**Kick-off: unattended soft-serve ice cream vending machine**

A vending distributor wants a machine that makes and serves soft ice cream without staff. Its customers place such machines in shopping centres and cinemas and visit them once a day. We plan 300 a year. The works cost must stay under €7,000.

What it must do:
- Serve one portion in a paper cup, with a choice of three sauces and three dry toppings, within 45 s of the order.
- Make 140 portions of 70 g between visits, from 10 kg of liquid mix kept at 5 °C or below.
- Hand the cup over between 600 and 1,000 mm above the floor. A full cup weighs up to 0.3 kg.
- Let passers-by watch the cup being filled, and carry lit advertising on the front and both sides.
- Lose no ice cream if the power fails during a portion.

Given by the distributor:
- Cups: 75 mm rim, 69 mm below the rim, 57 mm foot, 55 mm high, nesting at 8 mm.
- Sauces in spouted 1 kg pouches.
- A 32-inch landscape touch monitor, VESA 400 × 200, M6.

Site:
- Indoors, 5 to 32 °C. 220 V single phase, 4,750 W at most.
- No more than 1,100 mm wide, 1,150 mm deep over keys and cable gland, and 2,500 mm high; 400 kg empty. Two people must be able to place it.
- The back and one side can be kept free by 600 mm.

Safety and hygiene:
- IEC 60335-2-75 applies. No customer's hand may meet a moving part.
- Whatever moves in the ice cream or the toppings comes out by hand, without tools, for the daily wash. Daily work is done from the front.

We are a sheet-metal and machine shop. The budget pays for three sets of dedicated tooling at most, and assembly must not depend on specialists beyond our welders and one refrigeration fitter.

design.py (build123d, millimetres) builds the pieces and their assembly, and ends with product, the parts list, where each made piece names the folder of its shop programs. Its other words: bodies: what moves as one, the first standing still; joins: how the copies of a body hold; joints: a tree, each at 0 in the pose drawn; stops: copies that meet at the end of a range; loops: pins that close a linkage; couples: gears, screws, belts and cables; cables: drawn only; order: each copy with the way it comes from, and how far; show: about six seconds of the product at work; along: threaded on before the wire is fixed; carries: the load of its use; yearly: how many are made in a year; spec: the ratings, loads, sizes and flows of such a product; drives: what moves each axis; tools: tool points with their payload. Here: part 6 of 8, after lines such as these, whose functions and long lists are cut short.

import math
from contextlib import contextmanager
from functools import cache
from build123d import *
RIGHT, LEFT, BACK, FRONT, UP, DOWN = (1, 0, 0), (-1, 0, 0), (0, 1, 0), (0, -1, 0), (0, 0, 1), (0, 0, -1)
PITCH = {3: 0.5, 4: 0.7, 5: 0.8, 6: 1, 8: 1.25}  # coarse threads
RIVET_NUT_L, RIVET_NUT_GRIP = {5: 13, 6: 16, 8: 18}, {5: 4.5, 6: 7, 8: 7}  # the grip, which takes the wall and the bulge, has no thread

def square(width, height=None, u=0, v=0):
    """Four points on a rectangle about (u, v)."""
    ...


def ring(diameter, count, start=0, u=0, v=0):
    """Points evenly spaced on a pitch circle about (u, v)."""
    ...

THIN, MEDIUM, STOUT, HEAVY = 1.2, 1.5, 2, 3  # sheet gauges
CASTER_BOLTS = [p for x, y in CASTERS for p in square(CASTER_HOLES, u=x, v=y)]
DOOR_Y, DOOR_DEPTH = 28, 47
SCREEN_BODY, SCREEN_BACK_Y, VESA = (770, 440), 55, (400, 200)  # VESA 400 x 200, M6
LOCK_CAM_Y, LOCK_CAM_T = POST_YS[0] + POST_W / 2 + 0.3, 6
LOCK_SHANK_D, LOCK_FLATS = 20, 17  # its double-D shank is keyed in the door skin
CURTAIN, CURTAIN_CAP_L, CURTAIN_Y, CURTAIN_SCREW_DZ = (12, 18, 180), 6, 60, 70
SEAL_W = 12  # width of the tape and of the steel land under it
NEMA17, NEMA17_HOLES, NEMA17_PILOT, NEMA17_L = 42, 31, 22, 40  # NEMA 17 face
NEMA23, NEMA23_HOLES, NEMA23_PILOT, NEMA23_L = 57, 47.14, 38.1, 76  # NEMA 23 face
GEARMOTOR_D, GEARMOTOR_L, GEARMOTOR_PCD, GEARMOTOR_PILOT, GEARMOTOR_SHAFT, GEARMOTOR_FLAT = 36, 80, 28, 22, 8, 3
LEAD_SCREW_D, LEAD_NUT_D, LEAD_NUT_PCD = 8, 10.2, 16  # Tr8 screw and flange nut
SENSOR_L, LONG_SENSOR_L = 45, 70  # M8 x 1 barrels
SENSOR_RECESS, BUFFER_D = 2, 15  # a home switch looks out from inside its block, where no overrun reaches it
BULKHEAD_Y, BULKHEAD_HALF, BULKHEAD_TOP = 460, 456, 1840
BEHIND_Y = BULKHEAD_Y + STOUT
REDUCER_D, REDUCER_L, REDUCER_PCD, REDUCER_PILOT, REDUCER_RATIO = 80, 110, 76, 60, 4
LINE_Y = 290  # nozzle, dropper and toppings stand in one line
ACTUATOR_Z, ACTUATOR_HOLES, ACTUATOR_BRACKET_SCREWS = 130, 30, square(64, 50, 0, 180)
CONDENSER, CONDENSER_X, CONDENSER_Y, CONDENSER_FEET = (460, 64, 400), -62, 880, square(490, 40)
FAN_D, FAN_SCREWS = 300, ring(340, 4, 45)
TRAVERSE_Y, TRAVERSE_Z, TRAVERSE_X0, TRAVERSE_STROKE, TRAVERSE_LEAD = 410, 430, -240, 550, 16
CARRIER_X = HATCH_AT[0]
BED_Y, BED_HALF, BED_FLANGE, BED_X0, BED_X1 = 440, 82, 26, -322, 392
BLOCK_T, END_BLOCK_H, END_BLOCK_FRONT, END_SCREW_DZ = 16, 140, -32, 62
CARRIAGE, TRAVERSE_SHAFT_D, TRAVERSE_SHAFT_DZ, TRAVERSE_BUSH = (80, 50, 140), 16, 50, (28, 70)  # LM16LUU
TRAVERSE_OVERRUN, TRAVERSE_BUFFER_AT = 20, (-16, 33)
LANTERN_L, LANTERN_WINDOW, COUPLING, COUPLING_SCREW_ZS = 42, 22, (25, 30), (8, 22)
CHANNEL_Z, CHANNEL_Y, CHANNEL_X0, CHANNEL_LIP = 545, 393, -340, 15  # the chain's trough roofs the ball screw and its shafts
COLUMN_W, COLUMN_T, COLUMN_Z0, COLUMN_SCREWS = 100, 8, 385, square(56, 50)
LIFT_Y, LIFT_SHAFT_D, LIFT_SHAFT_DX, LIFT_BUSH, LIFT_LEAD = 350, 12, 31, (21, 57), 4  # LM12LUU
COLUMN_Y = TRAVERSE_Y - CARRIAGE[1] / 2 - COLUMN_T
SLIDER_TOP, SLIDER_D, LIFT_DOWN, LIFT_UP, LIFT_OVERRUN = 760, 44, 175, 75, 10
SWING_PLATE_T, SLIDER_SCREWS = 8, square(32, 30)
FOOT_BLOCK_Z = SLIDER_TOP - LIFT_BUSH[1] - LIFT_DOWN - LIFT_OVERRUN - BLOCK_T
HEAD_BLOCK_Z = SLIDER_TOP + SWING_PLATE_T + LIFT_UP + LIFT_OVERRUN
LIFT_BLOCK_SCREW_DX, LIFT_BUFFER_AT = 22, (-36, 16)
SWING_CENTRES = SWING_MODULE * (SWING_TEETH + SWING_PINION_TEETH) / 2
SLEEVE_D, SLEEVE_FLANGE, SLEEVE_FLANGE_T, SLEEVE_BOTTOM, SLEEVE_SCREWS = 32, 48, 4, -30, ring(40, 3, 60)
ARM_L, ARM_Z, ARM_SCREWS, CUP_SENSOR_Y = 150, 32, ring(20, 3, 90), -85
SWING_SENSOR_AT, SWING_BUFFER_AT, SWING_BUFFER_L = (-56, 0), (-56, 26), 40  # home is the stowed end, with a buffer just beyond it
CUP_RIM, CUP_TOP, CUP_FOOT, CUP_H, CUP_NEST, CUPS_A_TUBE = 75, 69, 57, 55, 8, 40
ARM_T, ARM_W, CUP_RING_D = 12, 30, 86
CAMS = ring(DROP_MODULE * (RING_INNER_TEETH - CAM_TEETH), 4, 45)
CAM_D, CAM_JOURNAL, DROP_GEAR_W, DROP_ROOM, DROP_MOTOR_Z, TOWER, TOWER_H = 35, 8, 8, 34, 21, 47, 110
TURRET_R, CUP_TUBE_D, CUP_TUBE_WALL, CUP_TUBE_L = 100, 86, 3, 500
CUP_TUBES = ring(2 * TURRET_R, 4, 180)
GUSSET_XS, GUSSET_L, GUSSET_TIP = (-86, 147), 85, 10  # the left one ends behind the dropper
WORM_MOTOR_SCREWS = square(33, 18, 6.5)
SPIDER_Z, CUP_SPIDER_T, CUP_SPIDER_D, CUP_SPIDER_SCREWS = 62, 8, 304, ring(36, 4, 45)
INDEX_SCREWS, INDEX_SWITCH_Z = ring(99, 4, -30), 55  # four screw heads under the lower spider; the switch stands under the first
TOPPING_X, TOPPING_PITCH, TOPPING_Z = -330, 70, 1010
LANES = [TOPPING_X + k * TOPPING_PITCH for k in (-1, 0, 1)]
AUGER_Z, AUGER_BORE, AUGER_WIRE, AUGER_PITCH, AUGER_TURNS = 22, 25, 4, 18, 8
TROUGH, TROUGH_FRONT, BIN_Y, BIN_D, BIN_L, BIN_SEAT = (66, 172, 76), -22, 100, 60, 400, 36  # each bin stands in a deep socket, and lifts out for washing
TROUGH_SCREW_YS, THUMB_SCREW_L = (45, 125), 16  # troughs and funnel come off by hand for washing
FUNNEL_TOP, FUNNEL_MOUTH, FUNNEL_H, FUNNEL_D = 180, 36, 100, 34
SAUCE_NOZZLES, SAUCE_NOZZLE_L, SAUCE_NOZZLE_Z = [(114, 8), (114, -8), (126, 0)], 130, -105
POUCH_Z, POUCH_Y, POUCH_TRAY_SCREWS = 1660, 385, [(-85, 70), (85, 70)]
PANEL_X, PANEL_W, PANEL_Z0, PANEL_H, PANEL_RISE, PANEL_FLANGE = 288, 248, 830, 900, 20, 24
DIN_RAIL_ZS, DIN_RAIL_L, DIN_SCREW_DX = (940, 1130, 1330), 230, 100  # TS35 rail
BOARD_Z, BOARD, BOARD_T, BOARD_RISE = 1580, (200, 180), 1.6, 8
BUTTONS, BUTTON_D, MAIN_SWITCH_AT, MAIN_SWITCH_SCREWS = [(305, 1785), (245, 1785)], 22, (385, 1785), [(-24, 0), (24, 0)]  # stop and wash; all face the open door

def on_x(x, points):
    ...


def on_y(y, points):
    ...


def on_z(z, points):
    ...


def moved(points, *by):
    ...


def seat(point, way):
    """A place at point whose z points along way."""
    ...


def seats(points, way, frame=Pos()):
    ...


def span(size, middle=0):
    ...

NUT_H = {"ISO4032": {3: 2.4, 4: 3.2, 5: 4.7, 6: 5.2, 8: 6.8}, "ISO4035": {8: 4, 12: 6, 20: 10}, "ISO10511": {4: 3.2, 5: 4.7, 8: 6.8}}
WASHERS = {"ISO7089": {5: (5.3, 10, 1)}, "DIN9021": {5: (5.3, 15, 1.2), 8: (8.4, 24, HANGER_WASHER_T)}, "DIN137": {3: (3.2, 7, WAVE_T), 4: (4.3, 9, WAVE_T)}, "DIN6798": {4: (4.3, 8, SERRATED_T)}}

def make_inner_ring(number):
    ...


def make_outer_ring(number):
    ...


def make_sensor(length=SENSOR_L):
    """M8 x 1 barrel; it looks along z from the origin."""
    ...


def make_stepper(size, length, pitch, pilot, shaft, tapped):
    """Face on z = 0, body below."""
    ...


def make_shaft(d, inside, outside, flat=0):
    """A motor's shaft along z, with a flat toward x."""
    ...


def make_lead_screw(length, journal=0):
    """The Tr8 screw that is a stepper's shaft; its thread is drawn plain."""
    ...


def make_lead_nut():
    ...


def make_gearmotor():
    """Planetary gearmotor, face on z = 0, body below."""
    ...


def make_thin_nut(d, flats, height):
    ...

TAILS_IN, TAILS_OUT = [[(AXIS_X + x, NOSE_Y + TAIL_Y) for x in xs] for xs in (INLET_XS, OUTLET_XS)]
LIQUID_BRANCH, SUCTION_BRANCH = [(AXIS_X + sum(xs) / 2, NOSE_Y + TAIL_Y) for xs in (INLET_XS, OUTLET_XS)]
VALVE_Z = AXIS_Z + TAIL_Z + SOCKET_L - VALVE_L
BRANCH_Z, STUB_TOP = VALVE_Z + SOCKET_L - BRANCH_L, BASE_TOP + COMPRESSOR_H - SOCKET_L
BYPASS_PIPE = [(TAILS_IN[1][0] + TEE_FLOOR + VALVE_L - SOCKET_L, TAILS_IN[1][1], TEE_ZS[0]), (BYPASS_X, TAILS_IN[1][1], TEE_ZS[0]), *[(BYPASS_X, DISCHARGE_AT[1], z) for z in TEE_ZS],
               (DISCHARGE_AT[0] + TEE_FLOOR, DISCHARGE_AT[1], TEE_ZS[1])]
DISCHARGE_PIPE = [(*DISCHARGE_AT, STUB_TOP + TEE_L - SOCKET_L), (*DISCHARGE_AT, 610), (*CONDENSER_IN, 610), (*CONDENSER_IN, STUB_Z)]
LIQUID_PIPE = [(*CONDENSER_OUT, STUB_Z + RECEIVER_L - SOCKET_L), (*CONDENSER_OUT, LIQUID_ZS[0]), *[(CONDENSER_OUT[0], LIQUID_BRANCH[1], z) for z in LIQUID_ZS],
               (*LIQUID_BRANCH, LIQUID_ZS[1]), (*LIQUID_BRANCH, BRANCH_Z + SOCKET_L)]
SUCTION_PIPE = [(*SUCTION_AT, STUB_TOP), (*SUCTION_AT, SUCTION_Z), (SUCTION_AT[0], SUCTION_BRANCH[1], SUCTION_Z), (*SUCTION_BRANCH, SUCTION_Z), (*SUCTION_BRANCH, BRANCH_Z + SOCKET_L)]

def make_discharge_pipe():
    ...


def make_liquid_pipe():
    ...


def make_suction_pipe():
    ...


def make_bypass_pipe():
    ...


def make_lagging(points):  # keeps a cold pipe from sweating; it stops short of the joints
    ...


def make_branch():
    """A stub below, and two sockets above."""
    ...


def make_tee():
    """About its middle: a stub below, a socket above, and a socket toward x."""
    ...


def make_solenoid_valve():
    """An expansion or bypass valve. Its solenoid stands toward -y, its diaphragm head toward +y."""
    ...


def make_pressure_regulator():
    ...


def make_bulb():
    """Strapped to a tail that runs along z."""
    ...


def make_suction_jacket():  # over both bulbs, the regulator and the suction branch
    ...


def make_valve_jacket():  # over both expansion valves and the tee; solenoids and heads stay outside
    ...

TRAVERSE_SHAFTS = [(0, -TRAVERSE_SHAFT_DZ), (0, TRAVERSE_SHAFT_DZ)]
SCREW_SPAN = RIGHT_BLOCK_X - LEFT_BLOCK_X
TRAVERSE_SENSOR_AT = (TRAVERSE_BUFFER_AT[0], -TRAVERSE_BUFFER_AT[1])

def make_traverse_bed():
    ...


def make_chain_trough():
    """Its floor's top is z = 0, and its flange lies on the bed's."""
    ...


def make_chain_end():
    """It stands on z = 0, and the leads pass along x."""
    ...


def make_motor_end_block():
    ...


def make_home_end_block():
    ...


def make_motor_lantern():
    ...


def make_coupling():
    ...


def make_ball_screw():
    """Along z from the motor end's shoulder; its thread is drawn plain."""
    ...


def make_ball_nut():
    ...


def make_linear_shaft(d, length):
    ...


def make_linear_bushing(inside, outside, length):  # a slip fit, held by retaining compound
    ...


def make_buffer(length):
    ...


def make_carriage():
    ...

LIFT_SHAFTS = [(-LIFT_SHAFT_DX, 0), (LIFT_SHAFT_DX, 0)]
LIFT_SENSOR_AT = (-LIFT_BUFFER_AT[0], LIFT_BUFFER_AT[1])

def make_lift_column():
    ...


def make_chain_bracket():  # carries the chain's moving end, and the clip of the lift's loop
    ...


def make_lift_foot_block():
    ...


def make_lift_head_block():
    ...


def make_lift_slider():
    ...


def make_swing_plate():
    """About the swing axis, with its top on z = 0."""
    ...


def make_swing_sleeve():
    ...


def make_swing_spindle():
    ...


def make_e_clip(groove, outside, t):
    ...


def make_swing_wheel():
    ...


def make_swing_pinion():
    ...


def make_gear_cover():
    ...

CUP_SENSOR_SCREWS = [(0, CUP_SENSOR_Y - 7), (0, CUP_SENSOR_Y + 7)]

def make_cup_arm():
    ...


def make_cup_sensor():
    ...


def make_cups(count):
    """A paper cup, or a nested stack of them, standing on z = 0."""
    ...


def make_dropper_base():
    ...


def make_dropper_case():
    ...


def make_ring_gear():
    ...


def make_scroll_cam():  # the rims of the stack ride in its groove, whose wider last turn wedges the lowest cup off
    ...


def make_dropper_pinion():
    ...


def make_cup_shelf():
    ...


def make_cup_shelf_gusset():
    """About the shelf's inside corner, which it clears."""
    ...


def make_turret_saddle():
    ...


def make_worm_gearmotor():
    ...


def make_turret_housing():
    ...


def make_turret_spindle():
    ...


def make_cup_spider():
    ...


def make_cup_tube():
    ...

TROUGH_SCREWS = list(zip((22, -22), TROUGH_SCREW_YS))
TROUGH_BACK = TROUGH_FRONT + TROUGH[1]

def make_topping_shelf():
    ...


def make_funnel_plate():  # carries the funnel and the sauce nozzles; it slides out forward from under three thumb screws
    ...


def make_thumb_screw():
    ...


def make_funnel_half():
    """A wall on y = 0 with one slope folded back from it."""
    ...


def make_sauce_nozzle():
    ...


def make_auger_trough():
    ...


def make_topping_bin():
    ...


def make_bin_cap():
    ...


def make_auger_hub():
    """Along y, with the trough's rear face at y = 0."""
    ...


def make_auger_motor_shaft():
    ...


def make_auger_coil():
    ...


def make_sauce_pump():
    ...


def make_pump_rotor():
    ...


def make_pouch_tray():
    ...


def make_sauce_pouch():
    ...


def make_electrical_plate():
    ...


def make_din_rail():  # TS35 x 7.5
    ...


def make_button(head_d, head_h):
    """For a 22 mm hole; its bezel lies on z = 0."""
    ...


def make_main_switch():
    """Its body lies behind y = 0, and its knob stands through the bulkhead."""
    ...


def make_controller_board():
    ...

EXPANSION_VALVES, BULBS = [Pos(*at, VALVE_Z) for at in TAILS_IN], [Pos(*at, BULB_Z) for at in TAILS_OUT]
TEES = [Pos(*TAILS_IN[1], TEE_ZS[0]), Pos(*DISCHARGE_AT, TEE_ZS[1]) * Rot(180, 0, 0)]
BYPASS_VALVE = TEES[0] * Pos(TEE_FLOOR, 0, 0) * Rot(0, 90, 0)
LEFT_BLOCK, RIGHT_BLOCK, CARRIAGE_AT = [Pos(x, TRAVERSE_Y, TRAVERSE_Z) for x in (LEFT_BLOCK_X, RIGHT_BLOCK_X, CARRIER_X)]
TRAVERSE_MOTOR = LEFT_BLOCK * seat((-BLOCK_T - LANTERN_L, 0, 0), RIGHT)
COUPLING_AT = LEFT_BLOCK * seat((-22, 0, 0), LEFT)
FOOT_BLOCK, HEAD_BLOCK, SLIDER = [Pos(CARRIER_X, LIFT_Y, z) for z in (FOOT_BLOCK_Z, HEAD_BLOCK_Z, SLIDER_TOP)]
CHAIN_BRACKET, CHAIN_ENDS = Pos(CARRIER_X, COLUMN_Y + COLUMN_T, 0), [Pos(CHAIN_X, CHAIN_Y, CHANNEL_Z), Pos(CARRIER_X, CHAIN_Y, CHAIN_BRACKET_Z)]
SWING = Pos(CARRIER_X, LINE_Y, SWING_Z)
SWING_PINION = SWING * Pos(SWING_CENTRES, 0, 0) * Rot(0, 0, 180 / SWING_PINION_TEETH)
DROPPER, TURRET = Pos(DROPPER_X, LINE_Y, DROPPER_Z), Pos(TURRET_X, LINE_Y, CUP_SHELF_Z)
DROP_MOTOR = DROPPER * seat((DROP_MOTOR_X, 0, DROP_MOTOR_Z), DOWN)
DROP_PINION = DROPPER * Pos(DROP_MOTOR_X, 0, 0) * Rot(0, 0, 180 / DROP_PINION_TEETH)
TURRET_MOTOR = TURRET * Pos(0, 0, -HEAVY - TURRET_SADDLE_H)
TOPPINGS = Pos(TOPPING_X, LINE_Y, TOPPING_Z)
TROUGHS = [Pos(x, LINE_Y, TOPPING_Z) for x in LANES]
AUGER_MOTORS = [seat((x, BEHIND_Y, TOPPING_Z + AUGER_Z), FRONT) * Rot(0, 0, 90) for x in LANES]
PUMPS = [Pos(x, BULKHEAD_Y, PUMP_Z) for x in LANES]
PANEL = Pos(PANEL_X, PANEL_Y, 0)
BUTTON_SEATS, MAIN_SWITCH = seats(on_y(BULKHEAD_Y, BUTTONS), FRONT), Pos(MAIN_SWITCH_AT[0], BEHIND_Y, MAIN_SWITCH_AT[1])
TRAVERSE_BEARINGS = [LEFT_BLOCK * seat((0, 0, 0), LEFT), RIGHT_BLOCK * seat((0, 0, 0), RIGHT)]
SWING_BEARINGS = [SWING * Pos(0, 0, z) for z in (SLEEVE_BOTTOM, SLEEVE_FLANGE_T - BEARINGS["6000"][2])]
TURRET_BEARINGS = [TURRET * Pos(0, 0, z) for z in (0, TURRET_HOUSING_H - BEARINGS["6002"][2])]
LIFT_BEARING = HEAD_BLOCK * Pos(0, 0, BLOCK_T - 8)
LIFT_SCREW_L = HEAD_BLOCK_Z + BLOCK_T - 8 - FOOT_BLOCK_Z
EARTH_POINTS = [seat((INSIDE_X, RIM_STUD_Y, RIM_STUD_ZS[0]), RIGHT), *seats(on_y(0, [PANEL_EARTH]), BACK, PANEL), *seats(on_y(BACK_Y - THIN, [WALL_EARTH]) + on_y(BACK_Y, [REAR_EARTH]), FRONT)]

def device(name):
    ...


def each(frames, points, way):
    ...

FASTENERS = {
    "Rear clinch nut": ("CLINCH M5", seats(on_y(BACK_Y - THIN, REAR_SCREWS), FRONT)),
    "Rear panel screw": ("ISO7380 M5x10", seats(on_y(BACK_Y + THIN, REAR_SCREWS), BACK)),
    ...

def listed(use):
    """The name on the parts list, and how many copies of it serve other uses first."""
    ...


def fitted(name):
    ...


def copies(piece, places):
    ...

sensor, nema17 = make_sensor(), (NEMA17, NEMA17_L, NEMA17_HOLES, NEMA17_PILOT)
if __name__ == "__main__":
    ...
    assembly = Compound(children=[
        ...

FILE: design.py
        *copies(make_branch(), [Pos(*at, BRANCH_Z) for at in (LIQUID_BRANCH, SUCTION_BRANCH)]),  # Branch
        *copies(make_solenoid_valve(), EXPANSION_VALVES),  # Expansion valve
        *copies(make_tee(), TEES),  # Hot gas tee
        BYPASS_VALVE * make_solenoid_valve(),  # Bypass valve-1
        Pos(*BYPASS_PIPE[0]) * make_bypass_pipe(),  # Bypass pipe-1
        Pos(*TAILS_OUT[1], VALVE_Z) * make_pressure_regulator(),  # Hopper regulator-1
        *copies(make_bulb(), BULBS),  # Valve bulb
        Pos(*DISCHARGE_PIPE[0]) * make_discharge_pipe(),  # Discharge pipe-1
        Pos(*LIQUID_PIPE[0]) * make_liquid_pipe(),  # Liquid pipe-1
        Pos(*SUCTION_PIPE[0]) * make_suction_pipe(),  # Suction pipe-1
        Pos(*SUCTION_PIPE[0]) * make_lagging(SUCTION_PIPE),  # Suction pipe lagging-1
        Pos(*SUCTION_BRANCH, 0) * make_suction_jacket(),  # Suction jacket-1
        Pos(*LIQUID_BRANCH, 0) * make_valve_jacket(),  # Valve jacket-1
        Pos(0, BED_Y, TRAVERSE_Z) * make_traverse_bed(),  # Traverse bed-1
        Pos(0, 0, CHANNEL_Z) * make_chain_trough(),  # Chain trough-1
        Pos(CARRIER_X, 0, 0) * make_chain_bracket(),  # Chain bracket-1
        *copies(make_chain_end(), CHAIN_ENDS),  # Chain end
        LEFT_BLOCK * make_motor_end_block(),  # Motor end block-1
        RIGHT_BLOCK * make_home_end_block(),  # Home end block-1
        TRAVERSE_MOTOR * make_motor_lantern(),  # Motor lantern-1
        TRAVERSE_MOTOR * make_stepper(NEMA23, NEMA23_L, NEMA23_HOLES, NEMA23_PILOT, 8, 0),  # Traverse motor-1
        TRAVERSE_MOTOR * make_shaft(8, NEMA23_L - 4, 21),  # Traverse motor rotor-1
        COUPLING_AT * make_coupling(),  # Coupling-1
        LEFT_BLOCK * seat((0, 0, 0), RIGHT) * make_ball_screw(),  # Ball screw-1
        CARRIAGE_AT * seat((-CARRIAGE[0] / 2, 0, 0), RIGHT) * make_ball_nut(),  # Ball nut-1
        *copies(make_inner_ring("6001"), TRAVERSE_BEARINGS),  # Traverse bearing inner
        *copies(make_outer_ring("6001"), TRAVERSE_BEARINGS),  # Traverse bearing outer
        *copies(make_linear_shaft(TRAVERSE_SHAFT_D, SCREW_SPAN + 2 * BLOCK_T), seats(on_x(-BLOCK_T, TRAVERSE_SHAFTS), RIGHT, LEFT_BLOCK)),  # Traverse shaft
        *copies(make_linear_bushing(TRAVERSE_SHAFT_D, *TRAVERSE_BUSH), seats(on_x(-TRAVERSE_BUSH[1] / 2, TRAVERSE_SHAFTS), RIGHT, CARRIAGE_AT)),  # Traverse bushing
        *copies(make_buffer(TRAVERSE_OVERRUN), [LEFT_BLOCK * seat((0, *TRAVERSE_BUFFER_AT), RIGHT), RIGHT_BLOCK * seat((0, *TRAVERSE_BUFFER_AT), LEFT)]),  # Traverse buffer
        RIGHT_BLOCK * seat((SENSOR_RECESS, *TRAVERSE_SENSOR_AT), LEFT) * sensor,  # Traverse home switch-1
        CARRIAGE_AT * make_carriage(),  # Traverse carriage-1
        Pos(CARRIER_X, COLUMN_Y, COLUMN_Z0) * make_lift_column(),  # Lift column-1
        FOOT_BLOCK * make_lift_foot_block(),  # Lift foot block-1
        HEAD_BLOCK * make_lift_head_block(),  # Lift head block-1
        FOOT_BLOCK * make_stepper(*nema17, LEAD_SCREW_D, 3),  # Lift motor-1
        FOOT_BLOCK * make_lead_screw(LIFT_SCREW_L, 7),  # Lift lead screw-1
        SLIDER * Pos(0, 0, SWING_PLATE_T) * Rot(0, 0, 90) * make_lead_nut(),  # Lift lead nut-1
        LIFT_BEARING * make_inner_ring("625"),  # Lift bearing inner-1
        LIFT_BEARING * make_outer_ring("625"),  # Lift bearing outer-1
        *copies(make_linear_shaft(LIFT_SHAFT_D, HEAD_BLOCK_Z + BLOCK_T - FOOT_BLOCK_Z), seats(on_z(0, LIFT_SHAFTS), UP, FOOT_BLOCK)),  # Lift shaft
        *copies(make_linear_bushing(LIFT_SHAFT_D, *LIFT_BUSH), seats(on_z(0, LIFT_SHAFTS), DOWN, SLIDER)),  # Lift bushing
        *copies(make_buffer(LIFT_OVERRUN), [FOOT_BLOCK * seat((*LIFT_BUFFER_AT, BLOCK_T), UP), HEAD_BLOCK * seat((*LIFT_BUFFER_AT, 0), DOWN)]),  # Lift buffer
        FOOT_BLOCK * Pos(*LIFT_SENSOR_AT, BLOCK_T - SENSOR_RECESS) * sensor,  # Lift home switch-1
        SLIDER * make_lift_slider(),  # Lift slider-1
        SWING * make_swing_plate(),  # Swing plate-1
        SWING * make_swing_sleeve(),  # Swing sleeve-1
        *copies(make_inner_ring("6000"), SWING_BEARINGS),  # Swing bearing inner
        *copies(make_outer_ring("6000"), SWING_BEARINGS),  # Swing bearing outer
        SWING * make_swing_spindle(),  # Swing spindle-1
        SWING * Pos(0, 0, SLEEVE_BOTTOM - 1.05) * make_e_clip(8, 16, 1),  # Spindle clip-1
        SWING * make_swing_wheel(),  # Swing wheel-1
        SWING_PINION * make_swing_pinion(),  # Swing pinion-1
        SWING * Pos(SWING_CENTRES, 0, -SWING_PLATE_T) * make_stepper(*nema17, 5, 3),  # Swing motor-1
        SWING_PINION * Pos(0, 0, -SWING_PLATE_T) * make_shaft(5, NEMA17_L - 4, 24, 2),  # Swing motor rotor-1
        SWING * make_gear_cover(),  # Gear cover-1
        SWING * Pos(*SWING_SENSOR_AT, ARM_Z - 2) * sensor,  # Swing home switch-1
        SWING * Pos(*SWING_BUFFER_AT, 0) * make_buffer(SWING_BUFFER_L),  # Swing buffer-1
        SWING * Pos(0, 0, ARM_Z) * make_cup_arm(),  # Cup arm-1
        SWING * Pos(0, CUP_SENSOR_Y, ARM_Z) * make_cup_sensor(),  # Cup sensor-1
        SWING * Pos(0, -ARM_L, ARM_Z + ARM_T + 3 - CUP_H) * make_cups(1),  # Cup-1
        DROPPER * make_dropper_base(),  # Dropper base-1
        DROPPER * make_dropper_case(),  # Dropper case-1
        DROPPER * make_ring_gear(),  # Ring gear-1
        *copies(make_scroll_cam(), [DROPPER * Pos(x, y, 0) * Rot(0, 0, 45 + 90 * k) for k, (x, y) in enumerate(CAMS)]),  # Scroll cam
        DROP_PINION * make_dropper_pinion(),  # Dropper pinion-1
        DROP_MOTOR * make_gearmotor(),  # Dropper motor-1
        DROP_PINION * seat((0, 0, DROP_MOTOR_Z), DOWN) * make_shaft(GEARMOTOR_SHAFT, 23, 20, GEARMOTOR_FLAT),  # Dropper motor shaft-1
        TURRET * make_cup_shelf(),  # Cup shelf-1
        *copies(make_cup_shelf_gusset(), [TURRET * Pos(x, BULKHEAD_Y - LINE_Y - HEAVY, -HEAVY) for x in GUSSET_XS]),  # Cup shelf gusset
        TURRET * Pos(0, 0, -HEAVY) * make_turret_saddle(),  # Turret saddle-1
        TURRET_MOTOR * make_worm_gearmotor(),  # Turret motor-1
        TURRET_MOTOR * make_shaft(6, 21, 18, 2.5),  # Turret motor shaft-1
        TURRET * make_turret_housing(),  # Turret housing-1
        *copies(make_inner_ring("6002"), TURRET_BEARINGS),  # Turret bearing inner
        *copies(make_outer_ring("6002"), TURRET_BEARINGS),  # Turret bearing outer
        TURRET * make_turret_spindle(),  # Turret spindle-1
        TURRET * Pos(*INDEX_SCREWS[0], INDEX_SWITCH_Z) * make_sensor(LONG_SENSOR_L),  # Turret index switch-1
        *copies(make_cup_spider(), [TURRET * Pos(0, 0, z) for z in (SPIDER_Z, CUP_TUBE_L - 80)]),  # Turret spider
        *copies(make_cup_tube(), seats(on_z(2.5, CUP_TUBES), UP, TURRET)),  # Cup tube
        *copies(make_cups(CUPS_A_TUBE), seats(on_z(0, CUP_TUBES[1:]), UP, TURRET)),  # Cup stack
        TOPPINGS * make_topping_shelf(),  # Topping shelf-1
        TOPPINGS * Pos(0, 0, -HEAVY) * make_funnel_plate(),  # Funnel plate-1
        *copies(make_funnel_half(), [TOPPINGS * Rot(0, 0, turn) * Pos(0, -FUNNEL_D / 2, -HEAVY - STOUT) for turn in (0, 180)]),  # Funnel half
        *copies(make_thumb_screw(), each(TROUGHS, [(*TROUGH_SCREWS[0], -HEAVY - STOUT), (*TROUGH_SCREWS[1], -HEAVY)], DOWN)),  # Trough screw
        *copies(make_sauce_nozzle(), seats(on_z(SAUCE_NOZZLE_Z, SAUCE_NOZZLES), UP, TOPPINGS)),  # Sauce nozzle
        *copies(make_auger_trough(), TROUGHS),  # Auger trough
        *copies(make_topping_bin(), each(TROUGHS, [(0, BIN_Y, TROUGH[2] - BIN_SEAT)], UP)),  # Topping bin
        *copies(make_bin_cap(), each(TROUGHS, [(0, BIN_Y, TROUGH[2] - BIN_SEAT + BIN_L)], UP)),  # Bin cap
        *copies(make_auger_hub(), [at * Pos(0, TROUGH_BACK, AUGER_Z) for at in TROUGHS]),  # Auger hub
        *copies(make_auger_coil(), each(TROUGHS, [(0, TROUGH_BACK - 13, AUGER_Z)], FRONT)),  # Auger coil
        *copies(make_gearmotor(), AUGER_MOTORS),  # Auger motor
        *copies(make_auger_motor_shaft(), AUGER_MOTORS),  # Auger motor shaft
        *copies(make_sauce_pump(), PUMPS),  # Sauce pump
        *copies(make_pump_rotor(), PUMPS),  # Sauce pump rotor
        Pos(TOPPING_X, POUCH_Y, POUCH_Z) * make_pouch_tray(),  # Pouch tray-1
        *copies(make_sauce_pouch(), [Pos(x, POUCH_Y, POUCH_Z) for x in LANES]),  # Sauce pouch
        Pos(PANEL_X, BEHIND_Y, 0) * make_electrical_plate(),  # Electrical plate-1
        *copies(make_din_rail(), [PANEL * Pos(0, 0, z) for z in DIN_RAIL_ZS]),  # DIN rail
        PANEL * seat((0, BOARD_RISE, BOARD_Z), BACK) * Rot(0, 0, 180) * make_controller_board(),  # Controller board-1
        device("Mains terminals"),  # Mains terminals-1
        device("Branch breaker"),  # Branch breaker-1
        device("Breaker"),  # Breaker-1
        device("Compressor contactor"),  # Compressor contactor-1
        device("Beater contactor"),  # Beater contactor-1
        device("Stop relay"),  # Stop relay-1
        device("Drive supply"),  # Drive supply-1
        device("Screen supply"),  # Screen supply-1
        device("Low voltage terminals"),  # Low voltage terminals-1
        device("Router"),  # Router-1
        device("Traverse driver"),  # Traverse driver-1
        device("Lift driver"),  # Lift driver-1
        device("Swing driver"),  # Swing driver-1
        device("Shutter driver"),  # Shutter driver-1
        device("Guard relay"),  # Guard relay-1
        device("Draw relay"),  # Draw relay-1
        device("Buffer module"),  # Buffer module-1
        BUTTON_SEATS[0] * make_button(40, 24),  # Stop button-1
        BUTTON_SEATS[1] * make_button(22, 12),  # Wash button-1
        *copies(make_thin_nut(BUTTON_D, 27, 4), seats(on_y(BEHIND_Y, BUTTONS), BACK)),  # Button nut
        MAIN_SWITCH * make_main_switch(),  # Main switch-1
        *fitted("Clinch nut M5"),  # Clinch nut M5
        *fitted("Rear panel screw"),  # Rear panel screw
        *fitted("Rivet nut"),  # Rivet nut
        *fitted("Caster rivet nut"),  # Caster rivet nut
        *fitted("Base rivet nut"),  # Base rivet nut
        *fitted("Caster bolt"),  # Caster bolt
        *fitted("Door switch nut"),  # Door switch nut
        *fitted("Door stud"),  # Door stud
        *fitted("Lintel stud"),  # Lintel stud
        *fitted("Guide stud"),  # Guide stud
        *fitted("Screen stud"),  # Screen stud
        *fitted("Door nut"),  # Door nut
        *fitted("Guide nut"),  # Guide nut
        *fitted("Screen nut"),  # Screen nut
        *fitted("Screen screw"),  # Screen screw
        *fitted("Hinge screw"),  # Hinge screw
        *fitted("Lock nut"),  # Lock nut
        *fitted("Lock cam washer"),  # Lock cam washer
        *fitted("Lock cam screw, thread lock"),  # Lock cam screw, thread lock
        *fitted("Curtain screw"),  # Curtain screw
        *fitted("Shutter lug screw"),  # Shutter lug screw
        *fitted("Shutter lug nut"),  # Shutter lug nut
        *fitted("Shutter nut screw"),  # Shutter nut screw
        *fitted("Shutter motor screw, thread lock"),  # Shutter motor screw, thread lock
        *fitted("Switch nut"),  # Switch nut
        *fitted("Top buffer nut"),  # Top buffer nut
        *fitted("Shut switch nut"),  # Shut switch nut
        *fitted("Sign stud"),  # Sign stud
        *fitted("Sign nut"),  # Sign nut
        *fitted("Base bolt"),  # Base bolt
        *fitted("Clinch nut M6"),  # Clinch nut M6
        *fitted("Compressor bolt, thread lock"),  # Compressor bolt, thread lock
        *fitted("Condenser bolt"),  # Condenser bolt
        *fitted("Fan screw, thread lock"),  # Fan screw, thread lock
        *fitted("Motor bolt"),  # Motor bolt
        *fitted("Motor nut"),  # Motor nut
        *fitted("Hanger washer"),  # Hanger washer
        *fitted("Hanger bolt"),  # Hanger bolt
        *fitted("Mount nut"),  # Mount nut
        *fitted("Tension nut"),  # Tension nut
        *fitted("Reducer screw, thread lock"),  # Reducer screw, thread lock
        *fitted("Drive bracket bolt, thread lock"),  # Drive bracket bolt, thread lock
        *fitted("Cylinder screw"),  # Cylinder screw
        *fitted("Motor pulley set screw, thread lock"),  # Motor pulley set screw, thread lock
        *fitted("Reducer pulley set screw, thread lock"),  # Reducer pulley set screw, thread lock
        *fitted("Pulse bracket screw, thread lock"),  # Pulse bracket screw, thread lock
        *fitted("Deck screw"),  # Deck screw
        *fitted("Clinch nut M4"),  # Clinch nut M4
        *fitted("Splash wall screw"),  # Splash wall screw
        *fitted("Lid knob screw"),  # Lid knob screw
        *fitted("Bulkhead screw"),  # Bulkhead screw
        *fitted("Post screw"),  # Post screw
        *fitted("Flange screw"),  # Flange screw
        *fitted("Head stud, thread lock"),  # Head stud, thread lock
        *fitted("Head switch screw"),  # Head switch screw
        *fitted("Nozzle screw"),  # Nozzle screw
        *fitted("Actuator screw, thread lock"),  # Actuator screw, thread lock
        *fitted("Actuator bracket screw"),  # Actuator bracket screw
        *fitted("Bed screw, thread lock"),  # Bed screw, thread lock
        *fitted("End block screw, thread lock"),  # End block screw, thread lock
        *fitted("Traverse set screw"),  # Traverse set screw
        *fitted("Traverse motor screw"),  # Traverse motor screw
        *fitted("Coupling set screw, thread lock"),  # Coupling set screw, thread lock
        *fitted("Ball nut screw"),  # Ball nut screw
        *fitted("Column screw"),  # Column screw
        *fitted("Lift block screw"),  # Lift block screw
        *fitted("Lift set screw"),  # Lift set screw
        *fitted("Lift motor screw"),  # Lift motor screw
        *fitted("Column clip screw"),  # Column clip screw
        *fitted("Chain bracket screw, thread lock"),  # Chain bracket screw, thread lock
        *fitted("Chain end screw, thread lock"),  # Chain end screw, thread lock
        *fitted("Slider screw"),  # Slider screw
        *fitted("Lift nut screw"),  # Lift nut screw
        *fitted("Sleeve screw"),  # Sleeve screw
        *fitted("Swing motor screw"),  # Swing motor screw
        *fitted("Pinion set screw, thread lock"),  # Pinion set screw, thread lock
        *fitted("Cover screw"),  # Cover screw
        *fitted("Arm screw, thread lock"),  # Arm screw, thread lock
        *fitted("Cup sensor screw"),  # Cup sensor screw
        *fitted("Dropper motor washer"),  # Dropper motor washer
        *fitted("Dropper motor screw"),  # Dropper motor screw
        *fitted("Dropper set screw, thread lock"),  # Dropper set screw, thread lock
        *fitted("Dropper standoff"),  # Dropper standoff
        *fitted("Dropper washer"),  # Dropper washer
        *fitted("Dropper screw"),  # Dropper screw
        *fitted("Turret motor screw, thread lock"),  # Turret motor screw, thread lock
        *fitted("Turret housing screw"),  # Turret housing screw
        *fitted("Turret set screw, thread lock"),  # Turret set screw, thread lock
        *fitted("Index screw"),  # Index screw
        *fitted("Index washer"),  # Index washer
        *fitted("Index nut"),  # Index nut
        *fitted("Spider washer"),  # Spider washer
        *fitted("Spider screw"),  # Spider screw
        *fitted("Shelf screw"),  # Shelf screw
        *fitted("Auger motor screw, thread lock"),  # Auger motor screw, thread lock
        *fitted("Auger drive pin"),  # Auger drive pin
        *fitted("Pump screw"),  # Pump screw
        *fitted("Plate screw"),  # Plate screw
        *fitted("Earth stud"),  # Earth stud
        *fitted("Earth washer"),  # Earth washer
        *fitted("Earth nut"),  # Earth nut
        *fitted("Rail screw"),  # Rail screw
        *fitted("Board standoff"),  # Board standoff
        *fitted("Board screw"),  # Board screw
        *fitted("Main switch screw"),  # Main switch screw
    ])


# ---- Product
STEEL, TUBING, STAINLESS, ALUMINIUM, ACETAL = "steel DC01", "mild steel S235", "stainless steel 304", "aluminium 6061-T6", "acetal (POM)"
WHITE, PINK, SKY, GREY = "#f2f0f2 paint", "#eb9fb4 paint", "#9fd0e2 paint", "dark grey paint"
BLUE, CYAN, OPAL, BLACK, IVORY = "#0b9fcc plastic", "#2fd3ee plastic", "white plastic", "black plastic", "#efe9dc plastic"

MADE = {
    (STEEL, SKY): ["Cabinet side", "Vented side"],
    (STEEL, WHITE): ["Roof", "Floor", "Back wall", "Rear panel", "Side sign box", "Header", "Front sign rim", "Front sign land", "Seal land"],
    (TUBING, WHITE): ["Corner post", "Bulkhead post", "Base rail", "Hinge bracket", "Floor stay block"],
    (STEEL, PINK): ["Door skin", "Hinge rim", "Lock rim", "Upper door panel", "Lower door panel", "Hatch collar"],
    (TUBING, PINK): ["Hinge block", "Door stay block"],
    (STEEL, "zinc steel"): ["Screen bracket", "Long pane clamp", "Short pane clamp", "Shutter lug", "Shutter motor bracket", "Pulse bracket", "Chain bracket"],
    (TUBING, "zinc steel"): ["Drive bracket", "Motor plate", "Traverse bed", "Lock cam", "Door stay"],
    (TUBING, GREY): ["Freezer base", "Front upright", "Rear upright", "Deck rail", "Shelf rail", "Frame tie", "Drive shelf"],
    ("galvanised steel DX51D", "zinc steel"): ["Electrical plate"],
    (STAINLESS, "stainless steel"): [
        "Left hatch cheek", "Right hatch cheek", "Hatch sill", "Hatch lintel", "Bulkhead", "Nose", "Drip tray", "Freezing cylinder", "Cylinder flange", "Cylinder end", "Feed tube", "Air tube",
        "Hopper", "Hopper lid", "Deck", "Beater shaft", "Star nozzle", "Actuator bracket", "Cup shelf", "Cup shelf gusset", "Turret saddle", "Topping shelf", "Funnel half",
        "Sauce nozzle", "Auger hub", "Auger coil", "Pouch tray", "Drip tray end", "Blade carrier", "Drain stub", "Splash wall", "Chain trough", "Funnel plate"],
    ("stainless steel 303", "stainless steel"): ["Hinge pin", "Swing spindle"],
    (ALUMINIUM, "aluminium"): [
        "Reducer pulley", "Motor pulley", "Motor end block", "Home end block", "Motor lantern", "Traverse carriage", "Lift column", "Lift foot block", "Lift head block", "Lift slider",
        "Swing plate", "Swing sleeve", "Swing wheel", "Turret housing", "Turret spindle"],
    ("brass C360", "brass"): ["Swing pinion", "Dropper pinion"],
    ("copper", "copper"): ["Evaporator coil", "Hopper coil", "Discharge pipe", "Liquid pipe", "Suction pipe", "Bypass pipe"],
    ("phenolic laminate", "#7a4a28 plastic"): ["Drive housing"],
    ("acrylic", BLUE): ["Screen bezel", "Window bezel", "Hatch bezel"],
    ("acrylic", CYAN): ["Side sign trim", "Front sign trim"],
    ("acrylic", OPAL): ["Screen light frame", "Window light frame", "Hatch light frame", "Side sign face", "Front sign face", "Roundel face"],
    ("acrylic", "#4c5f94 plastic"): ["Roundel ring"],
    ("acrylic", "clear"): ["Shutter", "Turret spider", "Cup tube", "Topping bin"],
    ("copolyester", "clear"): ["Dispensing head"],
    (ACETAL, IVORY): ["Shutter guide", "Scraper blade", "Beater worm", "Draw piston", "Cup arm", "Auger trough"],
    (ACETAL, BLACK): ["Dropper base"],
    ("ABS", OPAL): ["Dropper case"],
    ("PA12", OPAL): ["Gear cover", "Ring gear", "Scroll cam"],
    ("FR4", "green"): ["Controller board"],
}


def thread(d, start, end, male=False, pitch=None):
    return {"male": male, "d": d, "pitch": pitch or PITCH[d], "from": list(start), "to": list(end)}


def tapped(points, way, d, depth):
    return [thread(d, p, [a + b * depth for a, b in zip(p, way)]) for p in points]


def bought(name, finish, grams=None, threads=None, **more):
    return {"bought": name, "finish": finish, **({"grams": grams} if grams else {}), **({"threads": threads} if threads else {}), **more}


def switch(name, length=SENSOR_L):
    return bought(f"{name}, M8 x 1 barrel, 24 V, with plug", "chrome", 20, [thread(8, (0, 0, 0), (0, 0, -length), True, 1)])


CASTER = "levelling caster GD-80F, 500 kg"
TOUCHSCREEN = "32 inch open-frame touch monitor 12 V 45 W"
CAM_LOCK = "vending cam lock with keys"
INDUCTIVE = "inductive proximity switch, factor 1, 4 mm on all metals"
LIGHT_CURTAIN = "safety light curtain bar 24 V, 180 mm, with two safety outputs and a signal output"
SHUTTER_STEPPER = "stepper motor NEMA 17, 0.4 N m, 1.5 A, with spring brake 0.25 N m 24 V, lead screw Tr8x8 and nut"
LIFT_STEPPER = "stepper motor NEMA 17, 0.4 N m, 1.5 A, with lead screw Tr8x4 and nut"
SWING_STEPPER = "stepper motor NEMA 17, 0.4 N m, 1.5 A"
TRAVERSE_STEPPER = "stepper motor NEMA 23, 1.2 N m, 2.8 A"
BALL_SCREW = "ball screw SFE1616 with nut, ends machined"
REDUCER = "planetary gearbox 4:1, 90 N m, with beater socket"
INDUCTION_MOTOR = "single-phase capacitor motor IEC 80, 220 V 1100 W, 1400 rpm, 7.5 N m"
ACTUATOR = "linear actuator 24 V 20 W, 300 N, 25 mm, self-locking, with end switches and Hall encoder"
FAN_UNIT = "external-rotor fan motor with 300 mm impeller, 220 V 80 W"
DROP_GEARMOTOR = "planetary gear motor 24 V 6 W, 30 rpm, 1.2 N m, with Hall encoder"
AUGER_GEARMOTOR = "planetary gear motor 24 V 10 W, 60 rpm, 1 N m, with cross-drilled shaft and Hall encoder"
WORM_GEARMOTOR = "worm gear motor 24 V 5 W, 5 rpm, 2.5 N m, with Hall encoder"
PUMP = "peristaltic pump with gear motor 24 V 8 W, 100 rpm, 0.3 N m, with Hall encoder"
NEMA17_THREADS, GEARMOTOR_THREADS = tapped(on_z(0, square(NEMA17_HOLES)), DOWN, 3, 5), tapped(on_z(0, ring(GEARMOTOR_PCD, 4, 45)), DOWN, 3, 7)
BUFFER_THREAD = [thread(4, (0, 0, 0), (0, 0, -10), True)]
BUTTON_THREAD = [thread(BUTTON_D, (0, 0, 0), (0, 0, -20), True, 1)]
BOUGHT = {
    **{name: bought(f"blind rivet nut M{d} x {RIVET_NUT_L[d]}, knurled, flush head", "zinc steel", threads=[thread(d, (0, 0, -RIVET_NUT_GRIP[d]), (0, 0, -RIVET_NUT_L[d]))], material=TUBING)
       for name, d in (("Rivet nut", 5), ("Base rivet nut", 6), ("Caster rivet nut", 8))},
    "Earth washer": bought("serrated lock washer DIN 6798 A 4.3", "zinc steel", material="spring steel"), "Lock cam washer": bought("large washer DIN 9021 M5", "zinc steel", material=TUBING),
    **{f"{name} foam tape": bought(f"double-sided acrylic foam tape 0.5 mm, round the {name.lower()}", OPAL, material="foam") for name in ("Screen", "Window", "Hatch")},
    **{f"{name} sign seal": bought(f"double-sided acrylic foam tape {SEAL_W} x 0.5, round the {name.lower()} sign", OPAL, material="foam") for name in ("Side", "Front")},
    "Insect mesh": bought("stainless insect mesh 330 x 440", "dark grey paint", 65), "Outlet mesh": bought("stainless insect mesh 432 x 280", "dark grey paint", 55),
    "Hinge bush": bought("flanged bronze bush 10 x 12 x 7", "bronze", material="phosphor bronze"),
    "Door seal": bought("self-adhesive EPDM sponge door seal, D section 10 x 17", "#d9d9dc rubber", 200, material="foam"),
    "Stay screw, thread lock": bought("shoulder screw ISO 7379 10 x 6, M8", "blackened steel", threads=[thread(8, (0, 0, 0), (0, 0, -13), True)], material="alloy steel 42CrMo4"),
    "Caster plate": bought(CASTER, "zinc steel", 400), "Caster body": bought(CASTER, "#efe9dc paint", 650), "Caster wheel": bought(CASTER, BLACK, 120),
    "Caster foot": bought(CASTER, BLACK, 170), "Caster thumbwheel": bought(CASTER, "#d8281e plastic", 20),
    "Mains gland": bought("cable gland M25 x 1.5 with cord clamp", BLACK, 22, [thread(25, (0, 0, 0), (0, 0, -10), True, 1.5)]),
    "Gland nut": bought("gland lock nut M25 x 1.5", BLACK, 5, [thread(25, (0, 0, 0), (0, 0, 6), False, 1.5)]),
    "Door switch": bought("inductive safety switch M12 x 1, 8 mm range, 24 V", "chrome", 45, [thread(12, (0, 0, 0), (0, 0, -70), True, 1)]),
    "Upper edge light": bought("LED neon strip 8 x 28, 12 V 30 W", OPAL, 950), "Lower edge light": bought("LED neon strip 8 x 28, 12 V 15 W", OPAL, 500),
    "Screen LED tape": bought("LED tape 10 mm, 12 V 12 W", OPAL, 60), "Window LED tape": bought("LED tape 10 mm, 12 V 11 W", OPAL, 55), "Hatch LED tape": bought("LED tape 10 mm, 12 V 4 W", OPAL, 20),
    "LED bar": bought("LED bar 600 mm, 12 V 7 W", OPAL, 70),
    "Touchscreen": bought(TOUCHSCREEN, BLACK, 7500, tapped(on_y(SCREEN_BACK_Y, square(*VESA)), FRONT, 6, 12)), "Touchscreen panel": bought(TOUCHSCREEN, "#c9dfe0 plastic", 2500),
    "Computer": bought("fanless Android computer 12 V 15 W with RS-232 and amplifier", "dark grey paint", 800),
    "Speaker": bought("loudspeaker 8 ohm 5 W", BLACK, 110),
    "Window pane": bought("toughened glass 456 x 714 x 5, bronze tint", "clear", material="glass"),
    "Pane gasket": bought("EPDM glazing channel for 5 mm glass", "black rubber", material="rubber EPDM"),
    "Harness clip": bought("P-clip 18 mm", BLACK, 3), "Column clip": bought("P-clip 7 mm", BLACK, 1), "Earth lug": bought("ring terminal M4, 4 mm2", "brass", 2),
    "Lock body": bought(CAM_LOCK, "chrome", 420, [thread(LOCK_SHANK_D, (0, DOOR_Y, 0), (0, DOOR_Y + 70, 0), True, 1.5)]),
    "Lock barrel": bought(CAM_LOCK, "chrome", 140, tapped([(0, LOCK_CAM_Y + LOCK_CAM_T, 0)], FRONT, 5, 14)), "Lock keys": bought(CAM_LOCK, "chrome", 45),
    "Light curtain": bought(LIGHT_CURTAIN, "#e8b94a paint", 70, tapped([(0, 0, z) for z in span(2 * CURTAIN_SCREW_DZ)], RIGHT, 3, 7)),
    "Shutter buffer": bought("self-adhesive rubber strip 12 x 10", "black rubber", material="rubber EPDM"),
    "Shutter top buffer": bought("rubber buffer 15 x 20, M4 stud", "black rubber", 6, BUFFER_THREAD),
    "Shutter shut switch": bought("inductive safety switch 24 V, 8 mm range, with two safety outputs", "#e8b94a plastic", 30),
    "Door distributor": bought("fused terminal block 12 V, 8 ways", "#9aa0a6 plastic", 70),
    "Shutter motor": bought(SHUTTER_STEPPER, "black paint", 420, NEMA17_THREADS), "Shutter lead screw": bought(SHUTTER_STEPPER, "stainless steel", 150), "Shutter lead nut": bought(SHUTTER_STEPPER, "brass", 14),
    "Lift motor": bought(LIFT_STEPPER, "black paint", 230, NEMA17_THREADS), "Lift lead screw": bought(LIFT_STEPPER, "stainless steel", 180), "Lift lead nut": bought(LIFT_STEPPER, "brass", 14),
    "Swing motor": bought(SWING_STEPPER, "black paint", 275, NEMA17_THREADS), "Swing motor rotor": bought(SWING_STEPPER, "steel", 10),
    "Traverse motor": bought(TRAVERSE_STEPPER, "black paint", 1010), "Traverse motor rotor": bought(TRAVERSE_STEPPER, "steel", 40),
    "Ball screw": bought(BALL_SCREW, "steel", 1020), "Ball nut": bought(BALL_SCREW, "steel", 230), "Coupling": bought("jaw coupling 8 x 10, 25 x 30", "aluminium", 30, tapped([(-COUPLING[0] / 2, 0, z) for z in COUPLING_SCREW_ZS], RIGHT, 4, 8)),
    "Traverse shaft": bought("hardened linear shaft 16 h6", "chrome", material="hardened shaft steel"), "Lift shaft": bought("hardened linear shaft 12 h6", "chrome", material="hardened shaft steel"),
    "Traverse bushing": bought("linear ball bushing LM16LUU", "steel", 145), "Lift bushing": bought("linear ball bushing LM12LUU", "steel", 80),
    "Chain end": bought("end bracket with strain relief for a 20 x 20 drag chain", BLACK, 18),
    "Traverse buffer": bought("rubber buffer 15 x 20, M4 stud", "black rubber", 6, BUFFER_THREAD), "Lift buffer": bought("rubber buffer 15 x 10, M4 stud", "black rubber", 4, BUFFER_THREAD),
    "Swing buffer": bought("rubber buffer 15 x 40, M4 stud", "black rubber", 10, BUFFER_THREAD),
    **{f"{axis} home switch": switch("photoelectric switch with background suppression, 30 mm") for axis in ("Traverse", "Lift", "Shutter")},
    "Swing home switch": switch("photoelectric switch"), "Beater pulse switch": switch(INDUCTIVE), "Turret index switch": switch(INDUCTIVE, LONG_SENSOR_L),
    "Cup sensor": bought("reflective photoelectric sensor 24 V", "#1f6fd0 plastic", 10, tapped(on_z(0, moved(CUP_SENSOR_SCREWS, 0, -CUP_SENSOR_Y)), DOWN, 3, 6)),
    **{f"{axis} bearing {half}": {"bought": f"BEARING {number}"} for axis, number in (("Traverse", 6001), ("Lift", 625), ("Swing", 6000), ("Turret", 6002)) for half in ("inner", "outer")},
    "Spindle clip": {"bought": "DIN6799 8"},
    **{name: bought(f"rubber {kind}", "black rubber", material="rubber EPDM") for name, kind in (
        ("Grommet", "grommet 32 x 26"), ("Splash grommet", "grommet 32 x 26, groove 1.2"), ("Roof grommet", "grommet 10 x 6, groove 2.4"), ("Header grommet", "grommet 10 x 6, groove 1.2"),
        ("Lintel grommet", "grommet 10 x 6, groove 1.2"), ("Lead bush", "cable bush 6 x 4"))},
    "Shaft seal": bought("radial lip seal 20 x 35 x 7 without case, food grade", "white rubber", material="silicone"),
    "Mouth ring": bought("flat silicone ring 107 x 121 x 2, food grade", "white rubber", material="silicone"),
    "Flange spacer": bought("insulating spacer 16 x 5.5 x 10", "#7a4a28 plastic", material="phenolic laminate"),
    "Head switch": bought("coded magnetic safety switch 24 V 0.5 A, 5 mm range, IP69K", "#d8281e plastic", 35), "Head magnet": bought("coded magnet 10 x 4 for a safety switch, potted", BLACK, 2),
    "Beater bush": bought("flanged food-grade plain bearing 12 x 14 x 15", "#1f6fd0 plastic", material=ACETAL),
    "Head O-ring": {"bought": "ORING 101x3", "material": "silicone"}, "Piston O-ring": {"bought": "ORING 21.2x2.65", "material": "silicone"},
    "Lid knob": bought("mushroom knob 36, M5", BLACK, 14, tapped([(0, 0, 0)], UP, 5, 12)),
    "Hand nut": bought("stainless star knob 35, M8", "chrome", 70, tapped([(0, 0, 0)], UP, 8, 23)),
    "Pull pin": bought("stainless quick-release pin 6 x 26 with knob and ball detent", "stainless steel", 15),
    "Foam": bought("two-part polyurethane foam 40 kg/m3, poured", "#efe6c4 plastic", 1000, material="foam"),
    "Hopper thermistor": bought("NTC probe 10k, 6 x 45", "stainless steel", 7), "Cylinder thermistor": bought("NTC probe 10k, 6 x 45", "stainless steel", 7),
    "Level sensor": bought("ultrasonic through-wall level switch 24 V", BLACK, 15),
    "Reducer": bought(REDUCER, "aluminium", 2550, tapped(on_y(0, ring(REDUCER_PCD, 4, 45)), BACK, 6, 14)), "Reducer output": bought(REDUCER, "steel", 420), "Reducer input": bought(REDUCER, "steel", 130),
    "Belt": bought("cogged V-belt AX37.5, 13 x 8, datum length 980", "black rubber", material="rubber CR"),
    "Beater motor": bought(INDUCTION_MOTOR, "#155a66 paint", 13450), "Beater motor rotor": bought(INDUCTION_MOTOR, "steel", 550),
    "Rubber mount": bought("rubber mounting bush 24 x 16 x 8", "black rubber", material="rubber NR"), "Hanger washer": bought("large washer DIN 9021 M8", "zinc steel", material=TUBING),
    "Draw actuator": bought(ACTUATOR, "aluminium", 520, tapped(on_z(0, square(ACTUATOR_HOLES)), UP, 4, 10)), "Draw actuator rod": bought(ACTUATOR, "stainless steel", 80),
    "Compressor": bought("hermetic compressor R404A 1.5 hp, 220 V 1500 W, with start kit, overload and pressure switch", "black paint", 25000),
    "Condenser": bought("finned condenser 460 x 400 with shroud", "zinc steel", 6500, tapped(on_y(-CONDENSER[1] / 2, moved(FAN_SCREWS, 0, CONDENSER[2] / 2)), BACK, 5, 12)),
    "Fan motor": bought(FAN_UNIT, "black paint", 2100), "Fan impeller": bought(FAN_UNIT, "black paint", 700),
    "Suction pipe lagging": bought("slit elastomer foam sleeve 12 x 13, for the suction pipe", "black rubber", material="foam"),
    **{f"{name} jacket": bought(f"self-adhesive closed-cell foam tape 50 x 3, {metres} m", "black rubber", 10 * metres, material="foam") for name, metres in (("Suction", 7), ("Valve", 3))},
    "Condenser collar": bought("self-adhesive foam strip 12 x 40, squeezed to 29", "black rubber", 40, material="foam"),
    "Receiver drier": bought("liquid receiver with filter drier, 40 x 160, solder ends", "copper", 350, material="copper"),
    "Service valve": bought("access valve 1/4 SAE with cap, solder end", "brass", 35, material="brass CW617N"), "Branch": bought("refrigerant branch 3/8 inch, solder ends", "copper", 60, material="copper"),
    "Expansion valve": bought("thermostatic expansion valve with solenoid 24 V 8 W, solder ends", "brass", 380, material="brass CW617N"),
    "Bypass valve": bought("hot gas bypass valve with solenoid 24 V 8 W, set to 1 bar suction, solder ends", "brass", 380, material="brass CW617N"),
    "Hot gas tee": bought("refrigerant tee 3/8 inch, solder ends", "copper", 25, material="copper"),
    "Valve bulb": bought("sensing bulb 10 x 50 of an expansion valve, with strap clip", "copper", 30, material="copper"),
    "Hopper regulator": bought("evaporator pressure regulator, set to -4 C, solder ends", "brass", 300, material="brass CW617N"),
    "Dropper motor": bought(DROP_GEARMOTOR, "steel", 280, GEARMOTOR_THREADS), "Dropper motor shaft": bought(DROP_GEARMOTOR, "steel", 20),
    "Auger motor": bought(AUGER_GEARMOTOR, "steel", 280, GEARMOTOR_THREADS), "Auger motor shaft": bought(AUGER_GEARMOTOR, "steel", 20),
    "Turret motor": bought(WORM_GEARMOTOR, "zinc steel", 160, tapped(on_z(0, WORM_MOTOR_SCREWS), DOWN, 3, 7)), "Turret motor shaft": bought(WORM_GEARMOTOR, "steel", 12),
    "Sauce pump": bought(PUMP, OPAL, 260), "Sauce pump rotor": bought(PUMP, BLACK, 30),
    "Bin cap": bought("slip-on tube lid 60", OPAL, material="LDPE"),
    "Trough screw": bought("stainless knurled thumb screw DIN 653 M5 x 16", "stainless steel", 12, [thread(5, (0, 0, 0), (0, 0, -THUMB_SCREW_L), True)], material=STAINLESS),
    "Cup": bought("paper cup 75 x 55", "#6fbde8 plastic", 5, prop=True), "Cup stack": bought("40 paper cups 75 x 55", "#6fbde8 plastic", 200, prop=True),
    "Sauce pouch": bought("spouted foil pouch of sauce, 1 kg", "aluminium", 1000, prop=True),
    "DIN rail": bought("DIN rail TS35 x 7.5, 230 mm", "zinc steel", 75),
    "Mains terminals": bought("terminal blocks 6 mm2, L, N and PE", "#9aa0a6 plastic", 120), "Breaker": bought("RCBO circuit breaker 2-pole, 32 A, 30 mA", OPAL, 220),
    "Branch breaker": bought("circuit breaker 1-pole and neutral, C6 A", OPAL, 110),
    "Compressor contactor": bought("contactor 18 A, coil 24 V, with suppressor", "#d9d9d4 plastic", 380), "Beater contactor": bought("contactor 12 A, coil 24 V, with suppressor, overload and a make auxiliary contact", "#d9d9d4 plastic", 420),
    "Stop relay": bought("safety relay 16 A, coil 24 V", "#e8b94a plastic", 150), "Guard relay": bought("safety relay 16 A with two inputs and four contacts, coil 24 V", "#e8b94a plastic", 150),
    "Draw relay": bought("relay 8 A with two changeover contacts, coil 24 V, on a DIN socket", "#9aa0a6 plastic", 60), "Buffer module": bought("capacitor buffer module 24 V 3 A, 100 J", "aluminium", 600),
    "Stop button": bought("emergency stop button 22 mm, latching, two break contacts", "#d8281e plastic", 45, BUTTON_THREAD),
    "Wash button": bought("hold-to-run push button 22 mm, two make contacts", "#1f6fd0 plastic", 30, BUTTON_THREAD),
    "Button nut": bought("ring nut M22 x 1", "chrome", 6, [thread(BUTTON_D, (0, 0, 0), (0, 0, 4), False, 1)]),
    "Main switch": bought("rotary main switch 2-pole, 220 V 32 A, lockable, with terminal covers", "#e8b94a plastic", 150, tapped(on_y(0, MAIN_SWITCH_SCREWS), BACK, 4, 10)),
    "Drive supply": bought("power supply 220 V to 24 V, 240 W", "aluminium", 1000), "Screen supply": bought("power supply 220 V to 12 V, 200 W", "aluminium", 700),
    "Low voltage terminals": bought("fused terminal blocks 24 V and 12 V", "#9aa0a6 plastic", 130), "Router": bought("4G router 12 V 4 W with outside antenna", "dark grey paint", 250),
    "Traverse driver": bought("stepper driver DM542 on a DIN clip, 24 V 4.2 A", "black paint", 230),
    **{f"{axis} driver": bought("stepper driver DM422 on a DIN clip, 24 V, 0.3 to 2.2 A", "black paint", 110) for axis in ("Lift", "Swing", "Shutter")},
}
PIECES = {name: {"folder": name.lower().replace(" ", "_"), "material": material, "finish": finish} for (material, finish), names in MADE.items() for name in names}
PIECES |= {listed(use)[0]: {"bought": standard} for use, (standard, _) in FASTENERS.items()} | BOUGHT
PIECES["Door stay block"]["folder"] = PIECES["Floor stay block"]["folder"] = "stay_block"
PIECES["Hinge screw"]["finish"] = "blackened steel"
# Screws that are washed, stand over food or face the weather are A2
for name in ("Nozzle screw", "Head stud, thread lock", "Flange screw", "Head switch screw", "Actuator screw, thread lock", "Actuator bracket screw", "Lid knob screw", "Deck screw", "Splash wall screw", "Cylinder screw",
             "Auger drive pin", "Index screw", "Dropper screw", "Arm screw, thread lock", "Cup sensor screw", "Curtain screw", "Rear panel screw"):
    PIECES[name]["finish"] = "stainless steel"
# Clinch parts that go into stainless sheet are of the hardened kind that is made for it
for name in ("Clinch nut M4", "Clinch nut M5", "Dropper standoff", "Lintel stud"):
    PIECES[name] |= {"material": "hardened stainless steel", "finish": "stainless steel"}


def c(name, *numbers):
    """Copies of a piece by their numbers; with none, its only copy, or all copies of a fastener."""
    line, before = listed(name)
    return [f"{line}-{before + k}" for k in numbers or range(1, len(FASTENERS[name][1]) + 1 if name in FASTENERS else 2)]


def cs(*names):
    return [copy for name in names for copy in c(name)]


def put(what, way=None, travel=0, **more):
    """A step of the order: what comes from way."""
    return [{"put": c(what) if isinstance(what, str) else what, **({"from": list(way), "travel": travel} if way else {}), **more}]


def singly(what, way, travel):
    return [step for copy in what for step in put([copy], way, travel)]


def group(name, *steps):
    return [{"group": name, "steps": sum(steps, [])}]


def fit(name, *numbers, travel=0):
    """Steps that drive a fastener's copies along their own axes."""
    standard, places = FASTENERS[name]
    kind, size = standard.split()
    length = float(size.split("x")[1]) if kind not in (*NUT_H, *WASHERS, "CLINCH") else 12
    ways = {}
    for k in numbers or range(1, len(places) + 1):
        way = Plane(places[k - 1]).z_dir * (-1 if kind in ("STUD", "STANDOFF") else 1)
        ways.setdefault(tuple(round(v, 4) + 0 for v in way), []).extend(c(name, k))
    return [step for way, names in ways.items() for step in put(names, way, travel or length + 3)]


def within(steps):
    return [copy for step in steps for copy in (within(step["steps"]) if "steps" in step else step["put"]) if copy[0] != "@"]


def earth(k, **way):
    """The serrated washer goes on the k-th earth stud first, and bites a patch that is masked from the powder; lug and nut follow."""
    way = way or {"way": Plane(EARTH_POINTS[k - 1]).z_dir, "travel": 15}
    return [step for name in ("Earth washer", "Earth lug", "Earth nut") for step in put(c(name, k), **way)]


def bearing(axis, k=1):
    return c(f"{axis} bearing inner", k) + c(f"{axis} bearing outer", k)


TWO, THREE, FOUR, FIVE, SIX = (tuple(range(1, count + 1)) for count in range(2, 7))
SIDES = cs("Cabinet side", "Vented side")
CABINET_STEPS = [
    *put("Floor"), *put(c("Base rail", *TWO), UP, 60), *put("Floor stay block", UP, 50), *put("Back wall", BACK, 30),
    *[step for k, way in zip(TWO, (LEFT, RIGHT)) for step in group(
        f"side {k}", put([SIDES[k - 1]]), put(c("Corner post", 2 * k - 1, 2 * k) + c("Bulkhead post", k) + c("Seal land", k), (-way[0], 0, 0), 80),
        *[put(c("Hinge bracket", *TWO), RIGHT, 60)] * (k == 1)) + put([f"@side {k}"], way, 120)],
    *put("Roof", UP, 60), *fit("Rear clinch nut"), *fit("Rivet nut", *range(1, 9), travel=400), *fit("Caster rivet nut", travel=24), *fit("Base rivet nut"),
    *put(c("Hinge bush", *TWO), UP, 12),
    *[step for k in FOUR for step in put([f"Caster {part}-{k}" for part in ("plate", "body", "wheel", "foot", "thumbwheel")], DOWN, 20)],
    *[step for k, (x, y) in zip(FOUR, square(80)) for step in put(c("Caster bolt", *range(k, len(CASTER_BOLTS) + 1, 4)), path=[[0, 0, -25.1], [x, y, 0], [0, 0, -50]])],
    *put("Mains gland", BACK, 15), *put("Gland nut", FRONT, 8), *fit("Earth stud", 3), *earth(3), *put(c("Insect mesh", *TWO), path=[[-100, 0, 0], [0, -800, 0]]),
]
FREEZER_STEPS = group(
    "freezer", put("Freezer base"), fit("Base clinch nut", travel=30), put(c("Front upright", *TWO) + c("Rear upright", *TWO), UP, 20), put(c("Deck rail", *TWO), UP, 40),
    put(c("Shelf rail", 1), LEFT, 40), put(c("Shelf rail", 2), RIGHT, 40), put("Frame tie", BACK, 40),
    group("drive shelf", put("Drive shelf"), fit("Shelf clinch nut", travel=35), fit("Pulse clinch nut", travel=35)), put(["@drive shelf"], UP, 480), fit("Rivet nut", *range(9, 23)),
    put("Compressor", UP, 340), fit("Compressor bolt, thread lock"),
    group("condenser", put("Condenser"), put(cs("Fan motor", "Fan impeller"), FRONT, 20), fit("Fan screw, thread lock")), put(["@condenser"], BACK, 220), fit("Condenser bolt"),
    group("motor", put("Motor plate"), put(cs("Beater motor", "Beater motor rotor"), DOWN, 30), fit("Motor bolt"), fit("Motor nut", travel=14), put("Motor pulley", BACK, 45), fit("Motor pulley set screw, thread lock"),
          put(c("Rubber mount", *FOUR), DOWN, 10), put(c("Rubber mount", 5, 6, 7, 8), UP, 10), fit("Hanger washer"), fit("Hanger bolt"), fit("Mount nut", travel=145),
          put("Lower tension nut", UP, 45)),
    put(["@motor"], path=[[0, 0, -58], [0, -32, 0], [-450, 0, 0]]), fit("Upper tension nut", travel=35),
    put(c("Hot gas tee", 2), UP, 20), put("Discharge pipe", UP, 20), put("Receiver drier", UP, 20), put(c("Service valve", 1), UP, 20), put(c("Service valve", 2), RIGHT, 20),
